We make research microscopes and sell them through dealers to pathology laboratories.
The dealers want a bench instrument that scans stained slides overnight: a slide scanning microscope with its own slide loader.

1. 80 systems a year.
2. It holds 200 slides to ISO 8037 (75 to 76 × 25 to 26 × 1 mm, 5 g, barcode label at one end) and works through them alone. Laboratories fill the next batch away from the machine.
3. One slide is exchanged for the next in under 60 s.
4. A misplaced slide must survive: no more than 2 N on the glass.
5. Brightfield and fluorescence, at any point in the middle 60 × 20 mm of a slide.
6. It takes our seven objectives (M25 × 0.75, parfocal length 45 mm, 115 g), four filter cubes, C-mount camera and 30 mm eyepieces. An operator can also look in.
7. Our electronics cabinet, which has the stop button, gives 24 V, 12 V for a 100 W halogen lamp, and excitation light through a guide with a 10 mm ferrule. The system may draw 200 W in all.
8. At most 800 mm wide, 800 deep and 800 high without cables, and 60 kg.
9. Indoor benches, often shared with centrifuges; glass chips and alcohol wipes.
10. Hands can reach it while it runs. No powered axis may press harder than 140 N, the ISO/TS 15066 limit for fingers.
11. A dealer's technician reaches bulb, electronics and wearing parts on site without taking the loader or the optics apart.
12. Works cost under €12,000 without objectives, cubes and camera; tooling under €60,000 in all.
13. We mill, turn, cut and bend sheet, paint and assemble. Regular suppliers cast, forge, mould, extrude, thermoform, print, plate, and make gears, springs and boards.

## Design

## What has to move, and how gently

A slide weighs 5 g, so payload sizes nothing. What counts is 200 slides under 800 mm, a pick-up that is gentle on glass, and axes that slip before they hurt a finger.

## Two hundred slides under 800 mm

| Choice | Taken | Loses, and why |
|---|---|---|
| Storage | four removable racks of 50, pitch 6.75 mm | two of 100: 675 mm of slots, starting at 186, end at 861 |
| What rises | the arm | the racks: 361 high + 331 stroke on a deck at 167 = 859 |
| Layout | swinging tower, racks fanned in front, stage at its right | a straight carriage between racks and stage must reach both ways and grip opposite ends of the slide |
| Lift drive | self-locking screw | a belt drops the arm when power fails, unless a brake is added |
| Footing | loader tied to a plate under the microscope's rubber mounts | one rigid plate carries loader and bench shocks into the optics |

The swing axis stands 316 mm left of the optical axis and 70 behind it. The finger's line passes 70 mm beside it, so tower and arm lie next to each other.

## A finger for a 5.75 mm gap

Between two slides there is 6.75 − 1 = 5.75 mm. Blade, foil and suction cup are 2.8 high. Entering 1.55 above a slide leaves 1.4 above the finger. Jaws would need a moving joint in that gap.

The 8 mm cup seals on 6.4 mm: 32 mm² × 0.06 N/mm² = 1.9 N. The slide's centre hangs 28.5 mm away, 0.05 × 28.5 = 1.4 N mm, against 1.9 × 3.2 = 6 N mm of hold.

The finger tips up about a pin. A 3 N plunger 20 mm from the pin gives 3 × 20/72 = 0.8 N at the cup, about 1 N with the finger's own weight, over 4.4 mm of travel. A sensor finds all slide heights before a rack is worked.

## Axes

| Axis | Needs | Has |
|---|---|---|
| Swing, 285° | 7 kg at 120 mm, to 60°/s in 0.25 s: 0.4 N m | 0.45 × 6 = 2.7 N m holding, used to 1.8 |
| Lift, 340 mm | 1.1 kg: 11 N | clutch slips at 105 N mm of the motor's 450, about 105 × 2π × 0.4/3 = 88 N |
| Reach, 150 mm | 0.3 kg at 1.5 m/s²: 0.5 N and wiper drag | 70/6.4 = 11 N holding, used to 7 |
| Focus, 25 mm | 6.7 kg: 66 N | coupling slips at 25 × 2π × 0.9/1 = 141 N lifting and 6 × 2π × 0.9/1 = 34 N lowering |
| Stage X 120, Y 60 mm | way friction | couplings slip at 18 × 2π × 0.9/1 = 102 N |
| Nosepiece | detent, 3 × tan 30° × 48.5 = 84 N mm | 80 × 133/18 = 591 N mm |
| Cube turret | detent, 90 N mm | 80 × 144/18 = 640 N mm |
| Top lens | friction | 80 N mm |
| Shutter | closing spring at 14 mm | used to 16 N mm, so the spring stays under 1.1 N |

The lift's Tr12 × 3 screw has a lead angle of 5.2°, below its friction angle, so it holds unpowered. Its slip clutch passes less torque downward, for about 40 N under the arm. A crossed roller ring, 55 × 120, carries the tower. The tower's slot is 9 mm wide, and a finger still gets in (ISO 13857); a band that travels with the arm must close it. The mast head needs a notch to let it through; room for its rollers is to be checked and its drag tested.

Focus guides sit 136 mm behind the optical axis: 66 × 0.136 = 9 N m, shared by two crossed roller ways 75 mm long. Its ball screw runs back, so the stage's weight takes up the play.

## Laying a slide on the stage

At hand-over the stage stays 17 mm from the tower's sweep. The slide is laid 1 mm short of its end contact and 2 mm short of its edge contacts. As the stage leaves a fixed block, a sprung lever pushes it home.

## Light

The halogen lamp sits behind the stand in a finned house with guard and fan. Lenses and two irises give Koehler light through a mirror under the stage. The light guide enters the arm above, passes a shutter and two more irises, and meets the filter cube. The cube turret has a fifth, clear place for brightfield. A hand slider gives camera, eyepieces or both.

## How the pieces are made at 80 a year

| Pieces | Material and process | What it asks of the shape |
|---|---|---|
| Foot, column, arm | A356, sand-cast, milled | 1.2° draft, nominal 9 mm walls |
| Plates, stage, mast, carriages | 6061, cut and milled | flat blocks, dowelled at the joints that set the optics |
| Loader shell and front | PC-ABS V0, thermoformed | 3 mm sheet, 3° draft, routed openings |
| Racks | ABS, moulded, with a glued back | 0.6° draft; the core leaves through the open back |
| Nose, bezel, tube cover, collar, tower cap | PA12, printed | room for threaded inserts |
| Rear, tower, service and belt covers, lamp guard | 5052 sheet, laser-cut, bent where needed | constant thickness |
| Nosepiece disc, pinions | brass C360, turned and hobbed | room for the hob to run out |
| Axles, spacers, prism rod, camera adapter | stainless 303, turned | round |

Tool money goes where numbers justify it. 320 racks a year, plus spares, earn a mould; 80 shells don't.

Aluminium plates keep the mass down. The two plates under the microscope hold about 2.8 dm³; in steel they add 14 kg and take 52 kg past 60.

Motors, rails, ways, screws, belts, bearings, pump, reader, lenses and prisms are bought. One screw-drive block serves X, Y and focus, and one board with four stepper drivers is used four times.

## Cables in a tower that turns

The swing is limited, so no slip ring is needed: three cables and the vacuum hose rise through the hollow spindle. The arm's cable and hose hang in an energy chain of 28 mm bend radius. A duct on the carriage leads them round the lift screw and out of the slot. The stage's leads hang in free loops to sockets on the stand.

## Building and service

The microscope is built from its plate upward: foot, column, focus unit, stage, then the arm with its turrets. Leads are plugged into the boards before the rear cover closes. The loader goes up from its chassis: swing drive, shell, turntable, mast, lift, arm, tower cover. The tie bar joins the two.

For a new bulb, four guard screws and three cap screws come out and no wire is undone. Loader board and pump lie under a cover with four screws. The swing motor leaves under the front deck.

The swing belt is reached through an opening of 120 × 68 mm in the shell's left side, behind another cover with four screws; without it the loader would have to be untied and tipped. The motor's screws are undone there from below, and the motor is pushed back toward the spindle until the belt slips off its pulley. The spindle's cables and hose are unplugged and pulled through the belt's loop.

## Check

| Need | Verdict |
|---|---|
| 200 slides, filled away from the machine | met: 4 × 50 in lift-off racks |
| Exchange under 60 s | about 30 s from the axis speeds, without acceleration, vacuum and reading; to be tested |
| 2 N on glass | partly missed: about 1 N as the finger comes down, until its 4.4 mm is used up. Rising or moving endwise it doesn't yield, and the reach alone can push with about 10 N before its motor slips; there only the measured slide heights keep it off the glass. The finger's mount must yield under 2 N in these directions too, and a switch must stop the arm before the travel is used up in any direction, downward included; springs and stopping distance have to be worked out. The stage clamp's force on the slide is to be tested. Focus can press a slide that lies askew against an objective with 75 N: a sensor that finds it before the stage rises, or a holder that yields under 2 N, has to be worked out |
| 60 × 20 mm, both modes | met for travel and light, missed for close objectives: travel and the 67 × 22 window cover it. With straight walls the 5 mm holder would shade brightfield's full cone beyond 7.4 mm from the window's centreline. A 25 mm slide lies 0.5 mm off that line, against its edge contacts, so the cone needs 10 + 0.5 + 0.4 + 5 × 0.64 = 14.1 mm. The window is bevelled underneath by 45° all round, at its sides to 11 + 5 = 16 mm from the line. The clamp lever stands 0.55 mm above the glass, 3 mm from the field, so a 10 mm wide nose with less working distance hits it; its tip must be thinned from 1.5 to 0.9 mm |
| Objectives, cubes, camera, eyepieces | met: seven M25 × 0.75 seats 45 mm from the slide's top, four cube places beside the clear one, a C-mount and 30 mm sleeves |
| Supplies, 200 W | met for voltages, 24 V to the boards and 12 V to lamp and fan, and for the light guide, whose 10 mm ferrule enters a 10.1 mm bore; total draw to be tested, with axes run in turn |
| 800 × 800 × 800 | met: 712 wide with the arm swinging and the stage at its end, 702 deep, 692 high |
| 60 kg | met by estimate: 52 kg |
| Shared benches, glass chips, alcohol | the microscope stands on rubber mounts, and skirts cover the stage's ways but don't seal them; to be tested |
| 140 N | met by these sums; the clutches are to be tested on each unit. Stage X and Y press with 102 N; at the focus's 25 N mm they would reach 141. Focus presses with 141 − 66 = 75 N upward and, as the stage's weight adds, with 34 + 66 = 100 N downward. It needs no more torque to go down, since the weight itself turns the screw with 66 × 1 × 0.9/2π = 9 N mm. A self-locking screw's efficiency stays under 0.5, so the lift presses with at most 105 × 2π × 0.5/3 − 11 = 99 N upward. The swing's 2.7 N m give 140 N only within 19 mm of its axis, inside the tower |
| Service | met for bulb, pump, loader board and swing belt, for suction cup and reach belt, which lie open on the arm, and for the lift belt, under the tower cap with its two screws; partly missed for the stand's three boards, which come out on the rear cover together with the lamp house, so the light must be checked afterwards. The rear cover must be divided so that the lamp house stays in place. The two lower boards must then sit at least 7 mm higher: their inner corners stand √(8² + 35²) = 36 mm from the lamp's axis, and its fins reach 42. Room for the boards and their cables has to be worked out |
| Cost | not costed; thermoformed shells, sand castings, printed covers and the repeated drive and board serve it. Whether it keeps to €12,000 a system and €60,000 for tooling isn't shown; both have to be worked out from suppliers' prices before release |

Other trade-offs:
- The stage clears the tower's sweep by only 2.3 mm at the end of its travel.
- The controller draws the arm in before swinging, and lowers the stage before the nosepiece turns.
- The condenser's aperture is estimated at 0.54 on the axis and 0.38 at 1.2 mm beside it; this is to be tested.
- The rubber mounts let the stage's height shift against the loader; the tongue's travel has to absorb that.

The model that follows doesn't have the slot's band, the finger's yielding mount and switch, the slide's protection under the objectives, the thinner clamp tip, or the divided rear cover with its higher boards yet. We can't release it before the first four are put right. The rear cover concerns service only and can follow before the first delivery.

design.py (build123d, millimetres) builds the pieces and their assembly, and ends with product, the parts list, where each made piece names the folder of its shop programs. Its other words: bodies: what moves as one, the first standing still; joins: how the copies of a body hold; joints: a tree, each at 0 in the pose drawn; stops: copies that meet at the end of a range; couples: gears, screws, belts and cables; followers: pushed along until they touch; springs: their two ends; cables: drawn only; order: each copy with the way it comes from, and how far; show: about six seconds of the product at work; beside: lies by the product; yearly: how many are made in a year; spec: the ratings, loads, sizes and flows of such a product; drives: what moves each axis; tools: tool points with their payload; tolerances: datums, sizes and fits that matter, by piece. Part 1 of 7:

FILE: design.py
"""Slide scanning microscope with a swinging 200-slide loader."""
import math
from functools import cache
from typing import NamedTuple

from build123d import *


X, Y, Z = Vector(1, 0, 0), Vector(0, 1, 0), Vector(0, 0, 1)
ADD, CUT, KEEP = Mode.ADD, Mode.SUBTRACT, Mode.INTERSECT
HERE = Location()


def frame(at, z, x):
    """A place with its origin at a point and its z and x along two directions."""
    return Plane(at, x_dir=x, z_dir=z).location


def polar(radius, angle):
    return radius * math.cos(math.radians(angle)), radius * math.sin(math.radians(angle))


def point(place, *at):
    return (place * Pos(*at)).position


def heading(place, way):
    return point(place, *way) - place.position


def grid(xs, ys, zs):
    return [(x, y, z) for x in xs for y in ys for z in zs]


def mesh_turn(angle, teeth, pinion_teeth):
    """How far a pinion that stands at that angle from its wheel is turned to mesh with it."""
    return angle + 180 - (0.5 - angle * teeth / 360 % 1) * 360 / pinion_teeth


# ---------------------------------------------------------------- standard sizes
PITCH = {2: 0.4, 2.5: 0.45, 3: 0.5, 4: 0.7, 5: 0.8, 6: 1}
CLEARANCE = {2: 2.4, 2.5: 2.9, 3: 3.4, 4: 4.5, 5: 5.5, 6: 6.6}
COUNTERBORE = {2: 4.4, 2.5: 5.2, 3: 6.5, 4: 8, 5: 10, 6: 11}
CAP_HEAD = {2: 3.8, 2.5: 4.5, 3: 5.5, 4: 7, 5: 8.5, 6: 10}
HEAD_STANDARD = {"cap": "ISO4762", "button": "ISO7380", "flat": "ISO10642", "set": "ISO4026"}
INSERT_LENGTH = {3: 4, 4: 6}
BEARINGS = {"608": (8, 22, 7), "624": (4, 13, 5), "6800": (10, 19, 5)}
LEAD_IN, TIGHT, SNUG = 0.4, 0.03, 0.01  # at the mouths of seats; under the size of pins, and of bearing rings, that are pressed in
FINE_PIN_HOLE = 1.98  # a 2 mm pin bears less of a press than the larger ones
SLIDE = (75, 26, 1)  # ISO 8037 microscope slide; racks and clamp take 75 to 76 by 25 to 26
GLASS_INDEX = 1.517


class Lens(NamedTuple):
    """A plano-convex lens; one with a conic constant is an asphere."""
    d: float
    edge: float
    focal: float
    conic: float = 0

    def sag(self, r):
        radius = self.focal * (GLASS_INDEX - 1)
        return r * r / (radius + math.sqrt(radius ** 2 - (1 + self.conic) * r * r))

    def thickness(self, r=0):
        return self.edge + self.sag(self.d / 2) - self.sag(r)


class Motor(NamedTuple):
    side: float
    length: float
    holes: float
    screw: float
    shaft: float


NEMA_17 = Motor(42, 48, 31, 3, 24)  # NEMA 17 and NEMA 11 faces: pilot 22, shaft 5
NEMA_11 = Motor(28, 40, 23, 2.5, 17)
NEMA_11_SHORT = NEMA_11._replace(length=32)
NEMA_11_GEARED = NEMA_11._replace(length=70)
PILOT_D, SHAFT_D, FLAT_DEPTH = 22, 5, 0.5
SMALL_D, SMALL_LENGTH, SMALL_HOLES, SMALL_SHAFT_D, SMALL_SHAFT, SMALL_BOSS = 20, 24, 15, 4, 14, 7  # 20 mm geared stepper
BELT_PITCH, BELT_WIDTH, BELT_THICK, PULLEY_SCREW_Z = 2, 6, 1.2, 7.5  # GT2
TENSION = 2  # how far a motor or idler slides either way to set its belt
MODULE, BACKLASH, PINION_TEETH, GEAR_WIDTH, PINION_SCREW_Z = 0.8, 0.06, 18, 6, 8.5


class Rail(NamedTuple):
    width: float
    height: float
    pitch: float
    seat: float
    block: tuple
    holes: tuple


MGN12 = Rail(12, 8, 25, 3.5, (45, 27, 13), (20, 20))  # MGN12H and MGN9H profile rails
MGN9 = Rail(9, 6.5, 20, 3, (40, 20, 10), (16, 15))
WAY_HEIGHT, WAY_HALF, WAY_HOLE_Y, WAY_SEAT, WAY_PITCH, WAY_LAND = 8, 9, 5.5, 4.9, 25, 1.5  # VR3 crossed roller ways: a pair is 18 x 8, and each rail is tapped M4
WAY_RELIEF = 0.5  # both rails have the full height, so each plate is stepped back from the other plate's rail
SWITCH_SIZE, SWITCH_NOSE, SWITCH_SEAT = (24, 8, 6), 18, 3.4  # flat proximity switch
HOME_MAGNET, SEAT_MAGNET, RACK_MAGNET, GLUE_GAP = (4, 3), (10, 3), (10, 2), 0.1  # diameter and height
PLUNGER_LENGTH, PLUNGER_BALL, PLUNGER_GAP, PLUNGER_LIFT, DIMPLE_ANGLE = 10, 3, 0.6, 0.7, 120  # M5 spring plunger with a round nose
BOARD, BOARD_HOLES, SPACER_HEIGHT = (100, 80, 1.6), (92, 72), 6
BOARD_PLUGS = {**{f"{use} {k + 1}": (20 * k - 30, y) for use, y in (("motor", 34), ("sensor", -34)) for k in range(4)},
               "supply": (-44, 14), "supply on": (-44, 25), "bus": (-44, -12), "bus on": (-44, -23.5), "output 1": (44, 20), "serial": (44, 0), "output 2": (44, -20)}

# ---------------------------------------------------------------- loader: sizes about the swing axis
SWING_AT, SWING_POSE, SWING_RANGE = (-316, 70, 0), 210, (-125, 160)
LOADER = Pos(*SWING_AT)
TURRET = LOADER * Rot(0, 0, SWING_POSE)  # x runs along the arm, y points at the tower's round side
BASE_RADIUS, BASE_HALF, SHELL_WALL, SHELL_TOP = 322, 168, 3, 160
BASE_BACK = [(168, 40, 120), (104, 140, 90), (104, 312, 40), (-150, 312, 40), (-171, 0, 400)]
SHELL_RADIUS, SHELL_HALF = 308, 165  # at its foot; its front stands behind the fascia
SHELL_DRAFT, SHELL_EDGE = 3, 9  # it is drawn from a hot sheet over a raised tool
RIM_WIDTH, RIM_CORNER, RIM_CROWN, RIM_EDGE, CHEEK_END, CHEEK_TOP = 13, 187, 211, 7, -256, 12  # the heights hold at the cheeks' ends; the fascia is drawn from the front
FASCIA_BLOCK, FASCIA_SCREW_R = (9.5, 24, 8), 314  # glued inside its foot
FASCIA_BLOCKS = [Rot(0, 0, 18 * k - 117) for k in range(4)]
CHASSIS_Z = (4, 12)
LOADER_FEET = [(-135, -250), (135, -250), (-110, -28), (110, -28), (-120, 275), (75, 275)]
BELT_OPENING = ((-50, 50), (-128, 52))  # in the chassis, under the swing belt
SERVICE_OPENING = [(68, 182, 8), (68, 272, 8), (-88, 272, 8), (-88, 196, 8), (-74, 182, 8)]  # over board and pump
SERVICE_COVER, SERVICE_SHEET = [(74, 157, 8), (74, 295, 12), (-114, 295, 20), (-114, 204, 10), (-67, 157, 10)], 2
MOTOR_OPENING = ((-60, 45), (-270, -185))  # under the front deck; the swing motor slides out of its plate and leaves here
DECK_Z, DECK_RADII, DECK_NOTCH = (160, 164), (169, 318), (172, 16)
DECK_SIDES = [(-134, -80), (-162, -290), (-100, -330), (100, -330), (162, -290), (134, -80)]
FINGER_Y = -70  # the finger's line passes beside the swing axis
SEAT_ANGLES = [256 + 15.5 * k for k in range(4)]
RACK_ROW_AT, RACK_ROW_PITCH = (-455, 500), 38
SEAT_X, SEAT_WIDTH, SEAT_Z, SEAT_SCREW_X = (176, 294), 36, (164, 167), 288
STUDS = {"Front stud": (204, 14, 4), "Rear stud": (249, 10, 3.5)}  # place, head and neck's height; the heads differ, so a rack goes on one way only
STUD_NECK, STUD_TRAVEL, SEAT_MAGNET_X = 6, 12, 235  # a rack's keyholes drop over the studs, it is pushed outward under their heads, and a magnet keeps it there
RACK_X, RACK_WIDTH, RACK_SLOTS, RACK_PITCH, RACK_FIRST, RACK_WALL, RACK_DRAFT = (195, 277), 35, 50, 6.75, 186, 3, 0.6
RACK_SLOPE = math.tan(math.radians(RACK_DRAFT))  # the ledges fall toward the back plate, which is the slides' datum
RACK_LEDGE, LIP_X, LIP_HEIGHT, RACK_LIFT, RACK_FLARE, FILLED_SLOTS = 4.7, (198, 200), 0.6, 1.55, 1.8, (10, 30, 31)  # a lip keeps each slide in until it is lifted, and the mouth flares
FRONT_POSTS = [(-128, -208), (68, -238), (122, -165)]
REAR_POSTS = [(60, 168), (-48, 168), (21, 287), (-101, 274)]
POST_D, POST_SPIGOT, POST_TOP = 16, 10, SHELL_TOP - SHELL_WALL  # the shell lies on the shoulders, deck and service cover on the spigots
BEARING_POSTS, BEARING_PLATE, BEARING_PLATE_Z = [(x, y) for x in (-70, 70) for y in (-118, 62)], ((-85, 85), (-133, 77)), (85, 98)
RING_Z, RING_BORE, RING_D, RING_SPLIT, RING_INNER_PCD, RING_OUTER_PCD = (95, 110), 55, 120, 82, 65, 105  # RU85 crossed roller ring
SWING_MOTOR_Y, SWING_BELT_Z, SWING_TEETH, WHEEL_Z = -100, 78.5, (120, 20), (73, 95)
SPINDLE_D, SPINDLE_BORE, SPINDLE_TOP = 78, 44, 163.5
TURNTABLE_D, TURNTABLE_Z, CABLE_BORE = 252, (162, 174), 24
COLLAR_R, COLLAR_CREST, COLLAR_TOP, COLLAR_UPSTAND = 150, (133, 180), 178, 190
COLLAR_SCREWS_AT, COLLAR_PLUG_AT, PLUG_D = [(38, 64), (-75, 80), (0, -105)], (78, 58), 18
TOWER_FLAT, TOWER_MID, TOWER_SHEET, TOWER_SLOT = -40, -4, 1.2, (59.5, 68.5)  # the slot lets the arm's neck and the cable duct pass
TOWER_BENDS = [(14, 90), (65, 55), (152, 70), (65, 55), (14, 90)]  # outside radius and angle, from the arm's end round to the back
TOWER_LAND = 2  # flat between two bends
TOWER_TOP = Plane((0, 0, 657), x_dir=(1, 0, -0.06), z_dir=(0.06, -0.42, 1))
CAP_LIP, CAP_SKIRT = 4, 14
MAST_X, MAST_Y, MAST_Z, MAST_HEAD_Z = (16, 56), (-9, 11), (174, 594), (594, 604)
MAST_RIDGE = 1  # the lift rail is laid against it
LIFT_RAIL_X, LIFT_RAIL_Z, LIFT_RANGE = 36, (185, 585), (-1, 339)
LIFT_SCREW_AT, LIFT_MOTOR_AT, LIFT_LEAD, LIFT_BELT_Z, LIFT_TEETH = (76, -14), (-20, 14), 3, 613.5, 24
CARRIAGE_Z, CARRIAGE_Y, NECK_X, BUFFER_AT, BUFFER_HEIGHT = (193, 237), (-32, -22), (61, 67), (-3, -16), 18
LIFT_NUT_D, LIFT_NUT_FLANGE, LIFT_NUT_PCD = 18, (32, 5), 25
CLIP_Z, IDLER_WEB = (395, 407), 2.6
CLUTCH_LENGTH = 7.5  # what the slip clutch adds to the lift screw's pulley
# The arm's cable and hose lie in an energy chain that hangs in a loop between a post and the carriage; a duct takes them on through the tower's slot.
CHAIN_SIZE, CHAIN_ROOM, CHAIN_R, CHAIN_Y, CHAIN_X, CHAIN_END_Z = (8, 14, 22), (5, 10), 28, -27, -12, (403, 223)  # an end link, the room in it
CHAIN_EAR, CHAIN_HOLES = (2, 15.5), (11.5, 12)  # the ear's thickness and reach, and its two holes' offset and pitch
CHAIN_ENDS = [Pos(CHAIN_X - 2 * CHAIN_R, CHAIN_Y, CHAIN_END_Z[0]), Pos(CHAIN_X, CHAIN_Y, CHAIN_END_Z[1]) * Rot(0, 180, 0)]
CHAIN_POST_FACE = CHAIN_X - 2 * CHAIN_R - CHAIN_SIZE[0] / 2
CHAIN_POST = ((CHAIN_POST_FACE - 12, CHAIN_POST_FACE), (-34, -9), (TURNTABLE_Z[1], CHAIN_END_Z[0] + CHAIN_SIZE[2] / 2))
SLOT_X = sum(TOWER_SLOT) / 2
CABLE_DUCT_FROM, CABLE_DUCT_R, CABLE_DUCT_END, CABLE_DUCT_ROOM, CABLE_DUCT_WALL = (6, -26), 14, -42, (4.4, (243.3, 252)), 1.2
BEAM_X, BEAM_Y, BEAM_Z, BEAM_GROOVE, NECK_PLAY = (-134, 102), (-50, -44), (197, 254), 1.5, 0.04  # the carriage's neck sits in the groove
REACH_RAIL_Z, REACH_RAIL_LENGTH, REACH_POSE, REACH_RANGE = 209, 190, 7, (-82, 68)
REACH_MOTOR_X, IDLER_X, REACH_BELT_Z, REACH_BELT_Y, REACH_TEETH, REACH_MOTOR_Y = -118, 91, 235, -55.3, 20, -68
SLIDER_Y, SENSOR_FOOT = (-65, -60), 189  # the slide sensor hangs under a foot of the slider
SLIDER_OUTLINE = [(-17, 198, 3), (110, 198, 3), (110, SENSOR_FOOT, 1), (128, SENSOR_FOOT, 1), (128, 198, 3), (150, 198, 3), (150, 264, 6), (163, 270, 3), (163, 284, 2), (158, 284, 2), (157, 275, 3), (143, 271, 3),
                  (139, 301, 5), (117, 301, 5), (115, 252, 8), (95, 252, 6), (95, 274, 3), (73, 274, 3), (73, 252, 4), (-17, 252, 3)]
CUP_X, CUP_Z, CUP_D, FINGER_WIDTH, TONGUE, FOIL, FINGER_HEEL = 182, 182, 8, 10, 1.6, 0.2, (156, 164)
TONGUE_PIVOT_X, TONGUE_STOP_X, TONGUE_Z, TONGUE_GIVE = 110, 130, 212, 3.5  # the tongue tips up by so many degrees before the lift can press on glass
TONGUE_PINS = [TURRET * frame((x, SLIDER_Y[0], TONGUE_Z), -Y, X) for x in (TONGUE_PIVOT_X, TONGUE_STOP_X)]
NIPPLE_Z, DUCT_X, DUCT, JOURNAL_D, TONGUE_SLOT = 187, 161, (2, 0.8), 4.96, 5.4  # the duct's width and depth; a 5 mm shoulder screw's journal, and the slot whose ends it meets
# The reader's axis meets the held slide 15 from its free end. A label at the tongue's end is read on the stage, with the arm drawn back 55.
READER, READER_SIZE = Pos(137, -76, 297) * Rot(0, 50, 0), (34, 22, 36)
VALVE = Pos(84, -74, 268)
DISTRIBUTOR, BEAM_NOTCH = ((78, 102), (-59, BEAM_Y[0]), (245, 263)), ((52, 74), 243)
PUMP_MOUNT, PUMP_HOLES = (8, 8), grid((-14, 14), (-30, 30), (0,))  # diameter and height of its rubber mounts
PUMP, LOADER_BOARD = Pos(-62, 232, CHASSIS_Z[1] + PUMP_MOUNT[1]), Pos(14, 226, CHASSIS_Z[1])
PUMP_MOUNTS = [PUMP * Pos(x, y, -PUMP_MOUNT[1]) for x, y, _ in PUMP_HOLES]
INLET_Z, INLET_X, ROCKER_D = 50, {"jack": 40, "switch": 5, "data": -35}, 20
SHELL_VENT_D, SHELL_VENTS = 8, [(14 * k - 100, z) for k in range(12) for z in (101, 115, 129)]  # x and z in the back wall
SIDE_END = Vector(BASE_BACK[-1][:2])
SIDE_RUN = (SIDE_END - Vector(-SHELL_HALF, -math.sqrt(SHELL_RADIUS ** 2 - SHELL_HALF ** 2))).normalized()  # along the foot of the shell's left wall
BELT_HATCH = frame(tuple(SIDE_END - SIDE_RUN * 95 + Z * CHASSIS_Z[1]), Z.cross(SIDE_RUN), SIDE_RUN) * Rot(SHELL_DRAFT, 0, 0) * Pos(0, -44, 0)  # on that wall's outside, beside the swing belt
HATCH_SIZE, HATCH_COVER, HATCH_STRIP = (120, 68), (148, 80), (12, 72, 6)
BELT_STRIPS = [BELT_HATCH * Pos(x, 0, 0) for x in (-67, 67)]  # glued inside the wall, at the opening's ends
TIE_BAR, TIE_STEP, TIE_THICK, TIE_ACCESS = ((-184, -70), (-118, -10)), (-146, -136), 5, 12  # from the chassis down to the sub-plate; the base plate floats clear of it

# ---------------------------------------------------------------- microscope: sizes about the optical axis
PLATE_X, PLATE_Y, PLATE_CORNER, PLATE_Z, PLATE_EDGE, SUB_PLATE_Z = (-130, 130), (-195, 335), 60, (17, 33), 5, (4, 9)
MOUNTS, MOUNT_D, MOUNT_HEIGHT = [(x, y) for x in (-95, 95) for y in (-148, 205)], 25, 12
SCOPE_FEET = [(x, y) for x in (-95, 95) for y in (-172, 229)]  # close to the mounts
DRAFT, CAST_WALL = 1.2, 9
FOOT_HALF, FOOT_Y, FOOT_TOP = 68, (-55, 149), 118
COLUMN_HALF, COLUMN_Y, COLUMN_TOP, WING_HALF, WING_Y, WING_Z = 71, (150, 325), 322, 110, 230, (245, 282)
FOCUS_WINDOW = ((-40, 40), (120, 306))
ARM_HALF, ARM_Z, ARM_FLOOR, ARM_WALL_Y, ARM_POCKET, TOP_PLATE_Z = 70, (322, 374), 331, -10, (55, 305), (374, 382)
HOOD_Y, HOOD_R, HOOD_BOTTOM = -30, 75, 312
REAR_COVER_Y, HARNESS_AT = (325, 328), (40, 250)
LAMP_Z, EPI_Z, IRIS_AXIS = 55, 353, 22  # heights of the two light paths
# Koehler light: the collector and the column's lens image the filament on the aperture iris, and the lenses after it on the condenser's focal plane.
# Field lens, condenser and top lens image the field iris on the slide, 4.8 times smaller.
COLLECTOR, COLUMN_LENS, FOOT_LENS = Lens(30, 1.5, 24, -0.6), Lens(25.4, 2, 50), Lens(25.4, 2, 40)
FIELD_LENS, CONDENSER_LENS, TOP_LENS = Lens(34, 2, 150), Lens(29.9, 2, 200), Lens(25, 1.5, 23.5, -0.55)
FIELD_IRIS_Y, FOOT_LENS_Y, APERTURE_IRIS_Y, COLUMN_LENS_Y, LIGHT_BORE = 32, 61, 108, 157, 22
LAMP_WINDOW, COLLECTOR_Z, FILAMENT_Z, BULB_TIP = 28, 20, 39, 11  # along the lamp house; the bulb ends so far before its filament
IRISES = [Pos(0, y, PLATE_Z[1]) for y in (FIELD_IRIS_Y, APERTURE_IRIS_Y)] + [Pos(0, y, ARM_FLOOR) for y in (125, 175)]
LAMP_GAP, GUARD_SHEET = 4, 1.5  # ceramic spacers keep the lamp's heat from the stand, and a guard keeps hands from it
GUARD_HALF, GUARD_FOOT, GUARD_BACK, GUARD_Z, GUARD_NOTCH = 54, 69, 436, (7, 10, 109, 112), (348, 36)  # inside sizes; z: floor, bottom and top of the sides, roof
FAN, FAN_SIZE, FAN_HOLES, FAN_BORE = frame((-22, GUARD_BACK + GUARD_SHEET, 60), Y, X), (50, 12), 40, 46  # it draws the lamp's heat away from the stand
LAMP = frame((0, REAR_COVER_Y[1] + LAMP_GAP, LAMP_Z), Y, X)
CUT_OUT, LENS_RING_Z = LAMP * Pos(0, -30, 84), (COLLECTOR_Z, COLLECTOR_Z + 0.5)
GUIDE = frame((0, COLUMN_Y[1] - 3, EPI_Z), Y, X)
# The epi-illuminator: the guide's lens and the next one image its end on the aperture iris; the field iris follows, and the last lens images both irises into the objective
GUIDE_NOSE, GUIDE_LENS_Z, GUIDE_LENS_D = (22, 26), -22.5, 18  # the nose's diameter and length
HELD_LENS_D, LENS_HOLDERS = 25.4, [Pos(0, y, ARM_FLOOR) for y in (203, 61.5)] + [Pos(0, FOOT_LENS_Y, PLATE_Z[1])]
GUIDE_LENS, APERTURE_LENS, ILLUMINATOR_LENS = Lens(GUIDE_LENS_D, 1.5, 25), Lens(HELD_LENS_D, 2, 35), Lens(HELD_LENS_D, 2, 63)
STAND_BOARDS = [frame((x, REAR_COVER_Y[0], z), -Y, X) * Rot(0, 0, 90) for x, z in ((-48, 140), (48, 140), (0, 250))]
STAND_SOCKETS = [frame((x, REAR_COVER_Y[1], z), Y, X) for x, z in ((-78, 62), (78, 62), (-78, 215), (78, 215))]
HANDWHEELS = [frame((side * 66, 188, 95), X * side, Z) for side in (-1, 1)]
SCREEN_SLOPE, NOSE_HALF, NOSE_Y = 51, 66, (-138, -57)
SCREEN = Pos(0, NOSE_Y[0], 44) * Rot(SCREEN_SLOPE, 0, 0)  # y runs up the slope
BEZEL_WIDTH, BEZEL_Y, BEZEL_THICK, SLOPE_LENGTH, PANEL_Y = 145, (-6, 114), 10, 110, 48.5
PANEL_SIZE, PANEL_WINDOW = (127, 98.4, 7.5), (117, 88)  # a 5.7 inch module, whose active area is 115.2 x 86.4
OPENER_X, OPENER_POST_Y, OPENER_Y, OPENER_Z = (-122, -112), (124, 144), 88, (232, 278)

DRIVE_OFFSET, DRIVE_BLOCK, DRIVE_Y, DRIVE_Z, DRIVE_SCREW_Z = 21, 40, -17, (-17, 12), -13  # one screw drive serves X, Y and focus
CAN_D, CAN_BORE, CAN_END, MOTOR_FACE, ADAPTER_D, ADAPTER_END, HOUSING_EDGE = 40, 37, -62, -9, 20, 25, 2
DRIVE_BEARING_X = (26, 33)  # a web parts the outer rings, and the lock nut preloads the pair
COUPLING_X, COUPLING_SCREW_X, NUT_FOOT, NUT_D, NUT_PCD = (1, 18), (4.5, 14.5), 14, 12, 18
X_RANGE, Y_RANGE, FOCUS_RANGE = (-82, 38), (-47, 13), (-24, 1)
X_DRIVE = Pos(-120, -71, 217)  # x runs along the screw from the motor, y points at the plates
Y_DRIVE = Pos(135, -53, 187) * Rot(0, 0, 90)
FOCUS_DRIVE = frame((0, 171, 220), -X, -Z)
DRIVES = [X_DRIVE, Y_DRIVE, FOCUS_DRIVE]
NUT_HOME = DRIVE_BLOCK + NUT_FOOT
X_NUT, Y_NUT, FOCUS_NUT = NUT_HOME - X_RANGE[0], NUT_HOME - Y_RANGE[0], NUT_HOME + 3 + FOCUS_RANGE[1]
X_END, Y_END, FOCUS_END = X_NUT + X_RANGE[1] + NUT_FOOT, Y_NUT + Y_RANGE[1] + NUT_FOOT, FOCUS_NUT - FOCUS_RANGE[0] + NUT_FOOT
NUTS = [drive * Pos(x, 0, 0) for drive, x in zip(DRIVES, (X_NUT, Y_NUT, FOCUS_NUT))]
FOCUS_PLATE = ((-58, 58), (140, 150), (119, 316))
FOCUS_CARRIAGE = ((-52, 52), (120, 132), (146, 238))
BRACKET = ((-56, 56), (-40, 120), (152, 170))
STAGE_BASE = ((-100, 114), (-45, 100), (170, 182))
STAGE_MIDDLE = ((-144, 113), (-50, 96), (190, 210))
STAGE_TOP = ((-108, 170), (-49, 100), (218, 228))  # at the end of its travel the left edge still clears the tower's sweep
SKIRT = 7
X_WAY_Y, Y_WAY_X, FOCUS_WAY_X = (-37.5, 72), 72, 38
X_WAY, Y_WAY, FOCUS_WAY = 175, 100, 75  # lengths of the ways
X_WAYS = [frame((0, y, STAGE_MIDDLE[2][1]), Z, X * side) for y, side in zip(X_WAY_Y, (-1, 1))]
Y_WAYS = [frame((Y_WAY_X * side, 20, STAGE_BASE[2][1]), Z, -Y * side) for side in (-1, 1)]
FOCUS_WAYS = [frame((FOCUS_WAY_X * side, FOCUS_PLATE[1][0], 188), -Y, -Z * side) for side in (-1, 1)]
X_RUNNERS = [Pos(-sum(X_RANGE) / 2, 0, 0) * way for way in X_WAYS]
Y_RUNNERS = [Pos(0, -sum(Y_RANGE) / 2, 0) * way for way in Y_WAYS]
FOCUS_RUNNERS = [Pos(0, 0, -sum(FOCUS_RANGE) / 2) * way for way in FOCUS_WAYS]
JUNCTION_BOX, TERMINALS = ((60, 112), (-45, 5), (150, 170)), ((72, 102), (-32, -12), (152.5, 165))
GROMMETS = [*[frame((x, JUNCTION_BOX[1][1], 161), Y, X) for x in (80, 99)], frame((JUNCTION_BOX[0][1], -25, 161), X, Y), LAMP * Pos(17, 0, 84)]
GROMMET_HOLE, CAN_HOLE = 11, 7
CAN_GROMMET = frame((-17, 0, -CAN_D / 2), -Z, X)  # the X motor's lead drops between the loader and the stand
HOLDER, SLIDE_Z, CLAMP_SHEET = ((-72, 62), (-40, 46), (228, 233)), 233, 1.5
CLAMP_PIVOT, CLAMP_RANGE, CLAMP_STOP_R, CLAMP_SPRING_Y, CLAMP_SPRING_X = (-54, 20), (-24, 0), 14, 60, (-89, -54)  # the spring runs from its post to an ear of the lever
CONDENSER_D, CONDENSER_SEAT, CONDENSER_NECK, CENTRING_ANGLES, CENTRING_Z = 43.9, 45.4, 27, (270, 30, 150), 162  # three screws centre it in its seat
TOP_LENS_X, TOP_LENS_Z, TOP_LENS_FACE, TOP_LENS_RANGE, TOP_LENS_CLEAR = 41, (209, 217), 167, (-40, 0), 23.6  # 16 under the slide it gives an aperture of 0.54
TOP_LENS_STOP = polar(CONDENSER_NECK / 2 + 1.5, 35)  # a pin that meets the condenser's neck: it centres the lens, and the motor homes against it

PARFOCAL, OBJECTIVE_THREAD, OBJECTIVE_PITCH, OBJECTIVE_FACE, NOSE_SEATS, NOSE_TILT = 45, 25, 0.75, 28.5, 7, 15  # M25 x 0.75 objectives
SEAT_DISTANCE, NOSE_BACK, NOSE_TEETH, NOSE_PINION_ANGLE, NOSE_DETENT_R = 135, 119, 133, -52, 48.5  # from the apex of the objectives' cone
NOSEPIECE = Pos(0, 0, SLIDE_Z + SLIDE[2] + PARFOCAL + SEAT_DISTANCE) * Rot(NOSE_TILT, 0, 0) * Pos(0, 0, -NOSE_BACK)
OBJECTIVE_SEATS = [Rot(0, 0, 360 * k / NOSE_SEATS) * Pos(0, 0, NOSE_BACK) * Rot(-NOSE_TILT, 0, 0) * Pos(0, 0, -SEAT_DISTANCE) for k in range(NOSE_SEATS)]
CUBES, CUBE_R, CUBE_SIZE, CUBE_TEETH, CUBE_PINION_ANGLE, CUBE_DETENT_R = 5, 37, (30, 32, 30), 144, 50, 52
CUBE_TURRET = Pos(0, -CUBE_R, ARM_FLOOR + 3)
CUBE_SEATS = [Rot(0, 0, 360 * k / CUBES) * Pos(0, CUBE_R, GEAR_WIDTH) for k in range(CUBES)]
FILTER_CUBES = [CUBE_TURRET * seat for seat in CUBE_SEATS[1:]]  # the first place is a clear hole, for brightfield
AXLE_D, AXLE_FLANGE, AXLE_SPACER, AXLE_SPIGOT = 10, (12.5, 6), 3, 1.5
PRELOAD = 0.06  # the ring between a disc's outer rings is so much longer than the spacer between the inner ones
BEARING_STACK = 2 * BEARINGS["6800"][2] + AXLE_SPACER
AXLES = [NOSEPIECE * Pos(0, 0, 1) * Rot(180, 0, 0), CUBE_TURRET * Pos(0, 0, -AXLE_SPACER)]  # z runs from the seat into the disc
MOTOR_STANDOFF = 14.5  # from a pinion's end to its motor's face
NOSE_PINION_AT = polar(MODULE * (NOSE_TEETH + PINION_TEETH) / 2, NOSE_PINION_ANGLE)
CUBE_PINION_AT = polar(MODULE * (CUBE_TEETH + PINION_TEETH) / 2, CUBE_PINION_ANGLE)
NOSE_MOTOR = Pos(*NOSE_PINION_AT, MOTOR_STANDOFF - GEAR_WIDTH - 0.5) * Rot(180, 0, 0)
CUBE_MOTOR = CUBE_TURRET * Pos(*CUBE_PINION_AT, MOTOR_STANDOFF - 0.5) * Rot(180, 0, 0)
SHUTTER_TEETH, SHUTTER_RANGE, SHUTTER_WALL, SHUTTER_STOP_R = 24, (0, 33), 3, 15
SHUTTER_REACH, SHUTTER_HOLE = 24, 13
SHUTTER = frame((-SHUTTER_REACH, 235, EPI_Z), -Y, X)  # on the face of its bracket; z points along the light
SHUTTER_MOTOR = Pos(-MODULE * (SHUTTER_TEETH + PINION_TEETH) / 2, 0, -SHUTTER_WALL) * Rot(0, 0, 90)
SHUTTER_GEAR_Z = MOTOR_STANDOFF - SHUTTER_WALL
TOP_LENS_MOTOR = Pos(TOP_LENS_X, 0, TOP_LENS_FACE) * Rot(0, 0, 90)
PINIONS = [NOSEPIECE * Pos(*NOSE_PINION_AT, -GEAR_WIDTH - 0.5) * Rot(0, 0, mesh_turn(NOSE_PINION_ANGLE, NOSE_TEETH, PINION_TEETH) + 180),
           CUBE_TURRET * Pos(*CUBE_PINION_AT, -0.5) * Rot(0, 0, mesh_turn(CUBE_PINION_ANGLE, CUBE_TEETH, PINION_TEETH)),
           SHUTTER * Pos(SHUTTER_MOTOR.position.X, 0, SHUTTER_GEAR_Z) * Rot(0, 0, mesh_turn(180, SHUTTER_TEETH, PINION_TEETH)) * Rot(180, 0, 0)]
SMALL_MOTORS = [NOSEPIECE * NOSE_MOTOR, CUBE_MOTOR, SHUTTER * SHUTTER_MOTOR, TOP_LENS_MOTOR]
SMALL_SHAFTS = [pinion * Pos(0, 0, MOTOR_STANDOFF) * Rot(180, 0, 0) for pinion in PINIONS] + [Pos(TOP_LENS_X, 0, TOP_LENS_FACE)]

TUBE_SEAT_D, TUBE_SEAT_Y, TUBE_SEAT_Z, DOVETAIL_D = 132, -22, (382, 396), 44
TUBE_LENS, TUBE_LENS_Z, SNOUT_D, EYE_LENS = Lens(24, 4, 200), 380, 28, Lens(23.9, 1.5, 95)  # the image lies 10 under the eyepieces' shoulders, in their field stops
TUBE_FLOOR_Z, PRISM_BLOCK_HALF, PRISM_BLOCK_TOP, PRISM_BLOCK_BACK = (396, 400), 42, 465, 26
TUBE_ROWS = [(400, 79, -66, 62), (410, 84, -66, 66), (424, 85, -66, 67), (455, 77, -48, 62), (468, 46, -40, 44)]  # z, half width, front, back
VIEW_ANGLE, EYE_R, EYE_ANGLES = 30, 38, (-122, -17)
EYE_MIDDLES, EYE_SWING = (-146, -34), 25  # alike on both sides, so the eyes stand level from 55 to 75 apart
EYE_RANGES = [(middle - angle - EYE_SWING, middle - angle + EYE_SWING) for middle, angle in zip(EYE_MIDDLES, EYE_ANGLES)]
BINOCULAR = Pos(0, -53, 447) * Rot(90 - VIEW_ANGLE, 0, 0)  # z is the viewing axis
EYE_ARMS = [BINOCULAR * Rot(0, 0, angle) for angle in EYE_ANGLES]
LUG_R, LUG_WIDTH, BARREL_R, BARREL_TOP, WAIST_R, FRICTION_GAP = 18.5, 25.4, 19, 64, 20, 1.6
HINGE_D, HINGE_BORE, HINGE_SEAT, HINGE_COLLAR, HINGE_SLOT, ARM_COVER = 32, 23.6, 15, 2, 23.5, 1  # a fixed collar parts the arms, so one doesn't drag the other
RHOMB, SPLITTER, COMPENSATOR_D = 23, 19, 24  # clear widths of the prisms, for a field of 25
LUG_Z = [FRICTION_GAP + ARM_COVER + k * (LUG_WIDTH + HINGE_COLLAR + ARM_COVER) for k in (0, 1)]
HINGE_TOP, HINGE_CAP = LUG_Z[1] + LUG_WIDTH + FRICTION_GAP, 7
EYEPIECE_D, SLEEVE_TOP, EYEPIECE_TOP = 30, 100, 142  # 30 mm eyepiece barrels
PRISM_PITCH, PRISM_DETENT, ROD_Z, ROD_END = 22, 3.7, 408, -146  # the detent's dimples lie so high in the slider
# A Littrow prism turns the light by two reflections, off its slope and its base; it enters and leaves square to the faces.
PRISM_HEIGHT, PRISM_SLIDER = 18, (70, (-33, 12), 41)
PRISM_STEP = PRISM_HEIGHT * math.tan(math.radians(VIEW_ANGLE))  # from the optical axis to the prism's back edge, and to the reflection on its base
PRISM_SEAT = BINOCULAR.position.Z + (BINOCULAR.position.Y + PRISM_STEP) * math.tan(math.radians(VIEW_ANGLE)) - TUBE_FLOOR_Z[1]  # where the viewing axis meets that base
PRISMS = ("Glass block", "Beam splitter", "Viewing prism")
PORT_HALF, PORT_TOP, PORT_BORE = 28, 503, 34
CAMERA_Z, CAMERA_SIZE, C_MOUNT, C_PITCH = 560, (40, 46, 90), 25.4, 25.4 / 32  # C-mount
RELAY_LENS, RELAY_Z = Lens(22, 3, 135), 553  # at 0.8 x it brings the tube lens's image onto the sensor
LOOSE_PLUG, PLUG_LENGTH = Pos(172, 12, 0) * Rot(0, 0, -25), 34

PLUNGERS = [NOSEPIECE * Pos(*polar(NOSE_DETENT_R, 90 + 720 / NOSE_SEATS), 0) * Rot(180, 0, 0), CUBE_TURRET * Pos(0, -CUBE_DETENT_R, 0),
            frame((0, PRISM_SLIDER[1][1], TUBE_FLOOR_Z[1] + PRISM_DETENT), -Y, X),
            TURRET * Pos(TONGUE_STOP_X, FINGER_Y, TONGUE_Z - JOURNAL_D / 2 - PLUNGER_LIFT)]  # on the face that the ball runs on
SWITCHES = {"swing": LOADER * frame((0, 59.5, BEARING_PLATE_Z[0]), -Z, -Y), "lift": TURRET * frame((MAST_X[0], -2, 200), -X, -Y),
            "reach": TURRET * frame((-70, BEAM_Y[0], 249), -Y, -X), "x": frame((-88, 40, STAGE_MIDDLE[2][1] + WAY_LAND), Z, -X),
            "y": frame((-20, 66, STAGE_BASE[2][1] + WAY_LAND), Z, Y), "focus": frame((-18, FOCUS_PLATE[1][0] - WAY_LAND, 245), -Y, -Z),
            "nosepiece": frame((0, 88, ARM_Z[0]), -Z, -Y), "cubes": frame((-27, 14, ARM_FLOOR - 4), Z, -Y),
            "slides": TURRET * frame((116, sum(SLIDER_Y) / 2, SENSOR_FOOT), -Z, X)}  # the last looks along the tongue, 4 over the cup, and finds all slides' heights before a rack is worked
MAGNETS = {"swing": TURRET * frame((39.8, 0, 85.5), X, Y), "lift": TURRET * frame((13, CARRIAGE_Y[1], 197), Y, X), "reach": TURRET * frame((-5, SLIDER_Y[1], 247), Y, X),
           "nosepiece": NOSEPIECE * Pos(0, 44, 0), "cubes": CUBE_TURRET * Pos(*polar(46, 126), 0) * Rot(180, 0, 0)}  # on the face that passes a Hall switch


# ---------------------------------------------------------------- screws
class Screws(NamedTuple):
    """A screwed joint. at: points on the face of the tapped piece; grip: what is clamped under the head; way: where the shanks point.
    A set screw's points are those of its tip, and its grip is the length of its hole. on: each place where the pattern stands."""
    d: float
    length: float
    grip: float
    way: Vector
    at: list
    head: str = "cap"
    on: tuple = (HERE,)


def motor_holes(motor):
    return grid((-motor.holes / 2, motor.holes / 2), (-motor.holes / 2, motor.holes / 2), (0,))


def rail_holes(rail, length, every=1):
    count = int((length - 10) // rail.pitch) + 1
    return [((k - (count - 1) / 2) * rail.pitch, 0, 0) for k in range(0, count, every)]


def block_holes(rail):
    return grid((-rail.holes[0] / 2, rail.holes[0] / 2), (-rail.holes[1] / 2, rail.holes[1] / 2), (rail.block[2],))


def way_holes(length, moving, every=1):
    count = length // WAY_PITCH
    xs = [(k - (count - 1) / 2) * WAY_PITCH for k in range(0, count, every)]
    return [(x, WAY_HOLE_Y, WAY_HEIGHT) if moving else (x, -WAY_HOLE_Y, 0) for x in xs]


def gib_points(length, every=1):
    """Set screws press one runner home, which preloads both ways of an axis."""
    return [(x, WAY_HALF, 5) for x, _, _ in way_holes(length, True, every)]


def level(points, z):
    return [(x, y, z) for x, y in points]


def ring(diameter, first, count, z):
    return [(*polar(diameter / 2, first + 360 * k / count), z) for k in range(count)]


SEATS = [LOADER * Rot(0, 0, angle) for angle in SEAT_ANGLES]
SWING_MOTOR = LOADER * Pos(0, SWING_MOTOR_Y, BEARING_PLATE_Z[1]) * Rot(180, 0, 0)
LIFT_MOTOR = TURRET * Pos(*LIFT_MOTOR_AT, MAST_HEAD_Z[0]) * Rot(0, 0, -90)
REACH_MOTOR = TURRET * frame((REACH_MOTOR_X, REACH_MOTOR_Y, REACH_BELT_Z), Y, X)
DRIVE_MOTOR = frame((MOTOR_FACE, 0, 0), X, Y)
LIFT_RAIL = TURRET * frame((LIFT_RAIL_X, MAST_Y[0], sum(LIFT_RAIL_Z) / 2), -Y, Z)
LIFT_BLOCK = TURRET * frame((LIFT_RAIL_X, MAST_Y[0], sum(CARRIAGE_Z) / 2), -Y, Z)
REACH_RAIL = TURRET * frame((0, BEAM_Y[0], REACH_RAIL_Z), -Y, X)
REACH_BLOCK = REACH_RAIL * Pos(REACH_POSE, 0, 0)
LIFT_NUT = TURRET * Pos(*LIFT_SCREW_AT, CARRIAGE_Z[1]) * Rot(0, 0, 90)
PULLEYS = [LOADER * Pos(0, SWING_MOTOR_Y, SWING_BELT_Z), TURRET * frame((REACH_MOTOR_X, REACH_BELT_Y, REACH_BELT_Z), -Y, X)]
LIFT_PULLEYS = [TURRET * Pos(*LIFT_MOTOR_AT, LIFT_BELT_Z) * Rot(0, 0, -90) * Rot(180, 0, 0), TURRET * Pos(*LIFT_SCREW_AT, LIFT_BELT_Z)]
BOARDS = [LOADER * LOADER_BOARD, *STAND_BOARDS]
BOARD_POINTS = grid((-BOARD_HOLES[0] / 2, BOARD_HOLES[0] / 2), (-BOARD_HOLES[1] / 2, BOARD_HOLES[1] / 2), (0,))
SMALL_POINTS = [(-SMALL_HOLES / 2, 0, 0), (SMALL_HOLES / 2, 0, 0)]
SHAFT_FLAT = SHAFT_D / 2 - FLAT_DEPTH
SMALL_FLAT = SMALL_SHAFT_D / 2 - FLAT_DEPTH
COLUMN_RIM = [(x * side, COLUMN_Y[1], z) for side in (-1, 1) for x, z in ((WING_HALF - 4.5, 60), (WING_HALF - 4.5, 230), (COLUMN_HALF - 4.5, 300))]

SCREWS = {
    "Post screw": Screws(5, 16, 8, Z, level(BEARING_POSTS + FRONT_POSTS + REAR_POSTS, CHASSIS_Z[1]), "button", (LOADER,)),
    "Bearing plate screw": Screws(5, 16, 7.5, -Z, level(BEARING_POSTS, BEARING_PLATE_Z[0]), on=(LOADER,)),
    "Ring screw": Screws(5, 16, 9, -Z, ring(RING_OUTER_PCD, 22.5, 8, RING_Z[0]), on=(LOADER,)),
    "Swing wheel screw": Screws(5, 30, WHEEL_Z[1] - WHEEL_Z[0], Z, ring(RING_INNER_PCD, 0, 4, RING_Z[0]), on=(TURRET,)),
    "Swing motor screw": Screws(3, 12, 8, -Z, motor_holes(NEMA_17), on=(SWING_MOTOR,)),
    "Spindle screw": Screws(5, 65, 58.5, -Z, ring(RING_INNER_PCD, 45, 4, RING_Z[1]), on=(TURRET,)),
    "Deck screw": Screws(5, 12, DECK_Z[1] - DECK_Z[0], -Z, level(FRONT_POSTS, DECK_Z[0]), "flat", (LOADER,)),
    "Service cover screw": Screws(5, 10, SERVICE_SHEET, -Z, level(REAR_POSTS, SHELL_TOP), "button", (LOADER,)),
    "Belt cover screw": Screws(3, 10, SHELL_WALL + SERVICE_SHEET, -Z, grid((0,), (-28, 28), (-SHELL_WALL,)), "button", [LOADER * place for place in BELT_STRIPS]),
    "Fascia screw": Screws(3, 14, 8, Z, [(FASCIA_SCREW_R, 0, CHASSIS_Z[1])], "button", [LOADER * place for place in FASCIA_BLOCKS]),
    "Seat screw": Screws(3, 6, 3, -Z, [(SEAT_SCREW_X, FINGER_Y, SEAT_Z[0])], on=SEATS),
    "Seat nose screw": Screws(3, 6, 3, -Z, grid((SEAT_X[0] + 6,), (FINGER_Y - 12, FINGER_Y + 12), SEAT_Z[:1]), "flat", SEATS),
    "Pump screw": Screws(3, 8, 4, -Z, PUMP_HOLES, on=(LOADER * PUMP,)),
    "Board screw": Screws(3, 5, BOARD[2], -Z, [(x, y, SPACER_HEIGHT) for x, y, _ in BOARD_POINTS], on=BOARDS),
    "Mast screw": Screws(5, 16, 5, Z, grid((26, 46), (1,), MAST_Z[:1]), on=(TURRET,)),
    "Mast head screw": Screws(5, 16, 4.5, -Z, grid((26, 46), (1,), MAST_Z[1:]), on=(TURRET,)),
    "Cable clip screw": Screws(3, 8, 2, X, [(MAST_X[0], 1, CLIP_Z[1] + 8)], on=(TURRET,)),
    "Chain post screw": Screws(4, 16, 7, Z, grid((sum(CHAIN_POST[0]) / 2,), (-28, -15), TURNTABLE_Z[1:]), on=(TURRET,)),
    "Chain screw": Screws(3, 8, CHAIN_EAR[0], -X, grid((-CHAIN_SIZE[0] / 2,), CHAIN_HOLES[:1], (-CHAIN_HOLES[1] / 2, CHAIN_HOLES[1] / 2)), on=[TURRET * end for end in CHAIN_ENDS]),
    "Cable duct screw": Screws(3, 6, 2, Y, grid((20, 36), CARRIAGE_Y[:1], (232.5,)), "button", (TURRET,)),
    "Lift rail screw": Screws(3, 10, MGN12.seat, -Z, rail_holes(MGN12, LIFT_RAIL_Z[1] - LIFT_RAIL_Z[0], 2), on=(LIFT_RAIL,)),
    "Carriage screw": Screws(3, 10, 6.5, -Z, block_holes(MGN12), on=(LIFT_BLOCK,)),
    "Lift nut screw": Screws(3, 12, LIFT_NUT_FLANGE[1], -Z, ring(LIFT_NUT_PCD, 0, 2, 0), on=(LIFT_NUT,)),
    "Lift motor screw": Screws(3, 10, 6, -Z, motor_holes(NEMA_17), on=(LIFT_MOTOR,)),
    "Pulley screw": Screws(3, 4, 5, -X, [(SHAFT_FLAT, 0, PULLEY_SCREW_Z)], "set", [*PULLEYS, LIFT_PULLEYS[0], LIFT_PULLEYS[1] * Pos(0, 0, CLUTCH_LENGTH)]),
    "Beam screw": Screws(4, 16, BEAM_Y[1] - BEAM_Y[0] - BEAM_GROOVE, Y, grid((sum(NECK_X) / 2,), (BEAM_Y[1] - BEAM_GROOVE,), (219, 232)), "flat", (TURRET,)),
    "Reach rail screw": Screws(3, 8, MGN9.seat, -Z, rail_holes(MGN9, REACH_RAIL_LENGTH, 3), on=(REACH_RAIL,)),
    "Reach motor screw": Screws(2.5, 25, 21.4, -Z, motor_holes(NEMA_11), on=(REACH_MOTOR,)),
    "Slider screw": Screws(3, 8, 5, -Z, block_holes(MGN9), on=(REACH_BLOCK,)),
    "Belt clamp screw": Screws(2.5, 10, 5, Y, grid((REACH_POSE - 12, REACH_POSE), SLIDER_Y[1:], (224.5,)), on=(TURRET,)),
    "Reader screw": Screws(3, 20, 16, Y, grid((-8, 2), (READER_SIZE[1] / 2,), (-12,)), on=(TURRET * READER,)),
    "Valve screw": Screws(2.5, 16, 12, Y, grid((-5, 5), (9,), (-6,)), on=(TURRET * VALVE,)),
    "Distributor screw": Screws(2.5, 10, 6, Y, [(84, BEAM_Y[0], 249)], on=(TURRET,)),
    "Collar screw": Screws(3, 10, 4, -Z, level(COLLAR_SCREWS_AT, TURNTABLE_Z[1]), "button", (TURRET,)),
    "Tower foot screw": Screws(3, 5, TOWER_SHEET, Y, grid((-93, 30), (TOWER_FLAT + TOWER_SHEET,), (185,)), "button", (TURRET,)),
    "Tower head screw": Screws(3, 6, TOWER_SHEET, Y, grid((-30, 36), (TOWER_FLAT + TOWER_SHEET,), (599,)), "button", (TURRET,)),
    "Tower cap screw": Screws(3, 5, TOWER_SHEET, Y, [(-70, TOWER_FLAT + TOWER_SHEET, 631), (20, TOWER_FLAT + TOWER_SHEET, 626)], "button", (TURRET,)),
    "Tie screw": Screws(5, 12, TIE_THICK, -Z, grid((-172,), (-95, -35), CHASSIS_Z[1:])),
    "Plate screw": Screws(5, 10, TIE_THICK, -Z, level([(-82, -22), (-80, -50), (-96, -105)], SUB_PLATE_Z[1])),
    "Switch screw": Screws(2.5, 8, SWITCH_SEAT, -Z, [(0, 0, 0)], on=tuple(SWITCHES.values())),

    "Mount screw": Screws(5, 10, 5, Z, level(MOUNTS, SUB_PLATE_Z[1]), "flat"),
    "Rest screw": Screws(4, 16, 11, -Z, grid((-15, 15), (-172, -152), PLATE_Z[:1])),
    "Column screw": Screws(6, 16, 9, Z, level([(-40, 175), (40, 175), (-80, 300), (80, 300)], PLATE_Z[1])),
    "Foot screw": Screws(4, 16, 9, Z, grid((-63, 63), (-30, 125), PLATE_Z[1:])),
    "Nose screw": Screws(4, 12, 8, Z, grid((-55, 55), (-115, -68), PLATE_Z[1:])),
    "Mirror screw": Screws(4, 16, 10, Z, grid((-8, 8), (-6,), PLATE_Z[1:])),
    "Opener post screw": Screws(4, 20, 11, Z, grid((sum(OPENER_X) / 2,), (129, 139), PLATE_Z[1:])),
    "Opener screw": Screws(3, 20, 14, Y, grid((sum(OPENER_X) / 2,), OPENER_POST_Y[:1], (250, 268))),
    "Iris screw": Screws(3, 10, 4, -Z, grid((-25, 25), (0,), (0,)), on=IRISES),
    "Bezel screw": Screws(3, 8, 4, Z, grid((-45, 45), (103,), (0,)), on=(SCREEN,)),
    "Encoder screw": Screws(3, 8, 3, -Z, ring(36, 0, 2, 0), on=HANDWHEELS),
    "Handwheel screw": Screws(4, 10, 30, -X, [(2.5, 0, 15)], "set", HANDWHEELS),
    "Rear cover screw": Screws(4, 10, 3, -Y, COLUMN_RIM, "button"),
    "Lamp house screw": Screws(3, 12, 3 + LAMP_GAP, Z, ring(36, 30, 3, 0), on=(LAMP,)),
    "Lamp cap screw": Screws(3, 10, 4, -Z, ring(60, 90, 3, 80), on=(LAMP,)),
    "Lamp guard screw": Screws(3, 5, GUARD_SHEET, -Y, grid((5 - GUARD_FOOT, GUARD_FOOT - 5), REAR_COVER_Y[1:], (45, 100)), "button"),
    "Fan screw": Screws(3, 8, GUARD_SHEET, Z, grid((-FAN_HOLES / 2, FAN_HOLES / 2), (-FAN_HOLES / 2, FAN_HOLES / 2), (0,)), "button", (FAN,)),
    "Guide screw": Screws(3, 10, 4, -Z, ring(29, 0, 2, 0), on=(GUIDE,)),
    "Guide clamp screw": Screws(3, 4, 4, Y, [(0, -5, 14)], "set", (GUIDE,)),
    "Lens holder screw": Screws(3, 10, 4, -Z, grid((-22, 22), (0,), (0,)), on=LENS_HOLDERS),
    "Arm screw": Screws(6, 12, 4, -Z, grid((-42, 42), (195, 290), ARM_Z[:1])),
    "Top plate screw": Screws(4, 12, 3.5, -Z, grid((-65.5, 65.5), (40, 170, 300), ARM_Z[1:])),
    "Hood screw": Screws(3, 10, 6, -Z, [(0, 0, 0)], "button", [frame((side * (ARM_HALF - 1), 4, 350), X * side, Y) for side in (-1, 1)]),

    "Focus plate screw": Screws(5, 12, 4.5, Y, grid((-50, 50), COLUMN_Y[:1], (128, 300))),
    "Bracket screw": Screws(5, 16, 6.5, -Y, grid((-20, 20), BRACKET[1][1:], (161,))),
    "Stage screw": Screws(5, 16, 7.5, -Z, grid((-44, 44), (45, 88), STAGE_BASE[2][:1])),
    "Junction box screw": Screws(3, 25, 20, Z, level([(66, -39), (107, -8)], STAGE_BASE[2][0])),
    "Condenser screw": Screws(4, 12, 13, -X, [(CONDENSER_D / 2, 0, CENTRING_Z)], "set", [Rot(0, 0, angle) for angle in CENTRING_ANGLES]),
    "Top lens screw": Screws(3, 3, 3.5, -X, [(TOP_LENS_X + SMALL_FLAT, 0, 177)], "set"),
    "X way screw": Screws(3, 10, WAY_SEAT, -Z, way_holes(X_WAY, False, 2), on=X_WAYS),
    "Y way screw": Screws(3, 10, WAY_SEAT, -Z, way_holes(Y_WAY, False), on=Y_WAYS),
    "Focus way screw": Screws(3, 10, WAY_SEAT, -Z, way_holes(FOCUS_WAY, False), on=FOCUS_WAYS),

    "X runner screw": Screws(4, 10, 5.5, -Z, way_holes(X_WAY, True, 2), on=X_RUNNERS),
    "Y runner screw": Screws(4, 16, 11, -Z, way_holes(Y_WAY, True), on=Y_RUNNERS),
    "Focus runner screw": Screws(4, 12, 7, -Z, way_holes(FOCUS_WAY, True), on=FOCUS_RUNNERS),
    "X gib screw": Screws(4, 12, 19, -Y, gib_points(X_WAY, 2), "set", X_RUNNERS[1:]),
    "Y gib screw": Screws(4, 6, 6.05, -Y, gib_points(Y_WAY), "set", Y_RUNNERS[:1]),
    "Focus gib screw": Screws(4, 5, 5, -Y, gib_points(FOCUS_WAY), "set", FOCUS_RUNNERS[1:]),
    "Drive motor screw": Screws(2.5, 10, 6.3, -Z, motor_holes(NEMA_11), on=[drive * DRIVE_MOTOR for drive in DRIVES]),
    "Motor coupling screw": Screws(3, 4, 4.5, -Y, [(COUPLING_SCREW_X[0], SHAFT_FLAT, 0)], "set", DRIVES),
    "Spindle coupling screw": Screws(3, 4, 5, -Y, [(COUPLING_SCREW_X[1], SMALL_FLAT, 0)], "set", DRIVES),
    "Adapter screw": Screws(4, 10, 11.5, -Y, [(21.5, ADAPTER_D / 2 - 0.02, 0)], "set", DRIVES),
    "Drive block screw": Screws(3, 45, DRIVE_OFFSET - DRIVE_Y, Y, grid((13, 33), (DRIVE_OFFSET,), (DRIVE_SCREW_Z,)), on=DRIVES),
    "Nut screw": Screws(3, 10, 3.5, -X, grid((4,), (-NUT_PCD / 2, NUT_PCD / 2), (0,)), on=NUTS),
    "Nut bracket screw": Screws(2.5, 10, 4, Y, grid((-10, 10), (DRIVE_OFFSET + 1,), (5.2,)), on=NUTS[:2]),
    "Nut arm screw": Screws(2.5, 25, 21, Y, grid((-10, 10), (DRIVE_OFFSET + 18,), (5.2,)), on=NUTS[2:]),
    "X housing screw": Screws(3, 45, DRIVE_OFFSET - DRIVE_Y, Y, grid((52, X_END - 8), (DRIVE_OFFSET,), (DRIVE_SCREW_Z,)), on=(X_DRIVE,)),
    "Y housing screw": Screws(3, 45, DRIVE_OFFSET - DRIVE_Y, Y, grid((52, Y_END - 8), (DRIVE_OFFSET,), (DRIVE_SCREW_Z,)), on=(Y_DRIVE,)),
    "Can screw": Screws(2.5, 5, 1.55, Z, [(-6, 0, -CAN_BORE / 2 + 0.05)], "button", DRIVES[:2]),
    "Holder screw": Screws(3, 10, 5, -Z, level([(-65, -33), (55, -33), (-66, 40), (55, 40)], HOLDER[2][0]), "flat"),
    "Levelling screw": Screws(3, 4, 5, -Z, level([(-57, -35), (47, -35), (-68, 31), (56, 31)], HOLDER[2][0]), "set"),  # each pushes where a holder screw pulls
    "Angle plate screw": Screws(2.5, 5, 1, -Z, level([(-20, 30), (44, 30)], SLIDE_Z), "button"),

    "Carrier screw": Screws(4, 12, 4.5, -Z, level([(-36, 42), (36, 42), (-39, 0)], ARM_Z[0])),
    "Axle screw": Screws(5, 30, 2 + AXLE_SPACER + BEARING_STACK + AXLE_FLANGE[1], -Z, [(0, 0, -2)], on=AXLES),
    "Small motor screw": Screws(2.5, 6, 3, -Z, SMALL_POINTS, on=SMALL_MOTORS),
    "Pinion screw": Screws(3, 3, 3.5, -X, [(SMALL_FLAT, 0, PINION_SCREW_Z)], "set", PINIONS),
    "Cube screw": Screws(3, 10, GEAR_WIDTH, Z, grid((-11.5, 11.5), (-12.5,), (0,)), "flat", FILTER_CUBES),
    "Cube motor mount screw": Screws(3, 20, 13.5, -Z, grid((37, 47), (33,), (ARM_FLOOR,))),
    "Shutter bracket screw": Screws(3, 10, 4, -Z, grid((-22, -4), (247,), (ARM_FLOOR,))),

    "Tube seat screw": Screws(4, 16, 9, -Z, level([(-40, -10), (40, -10), (0, -65)], TUBE_SEAT_Z[0])),
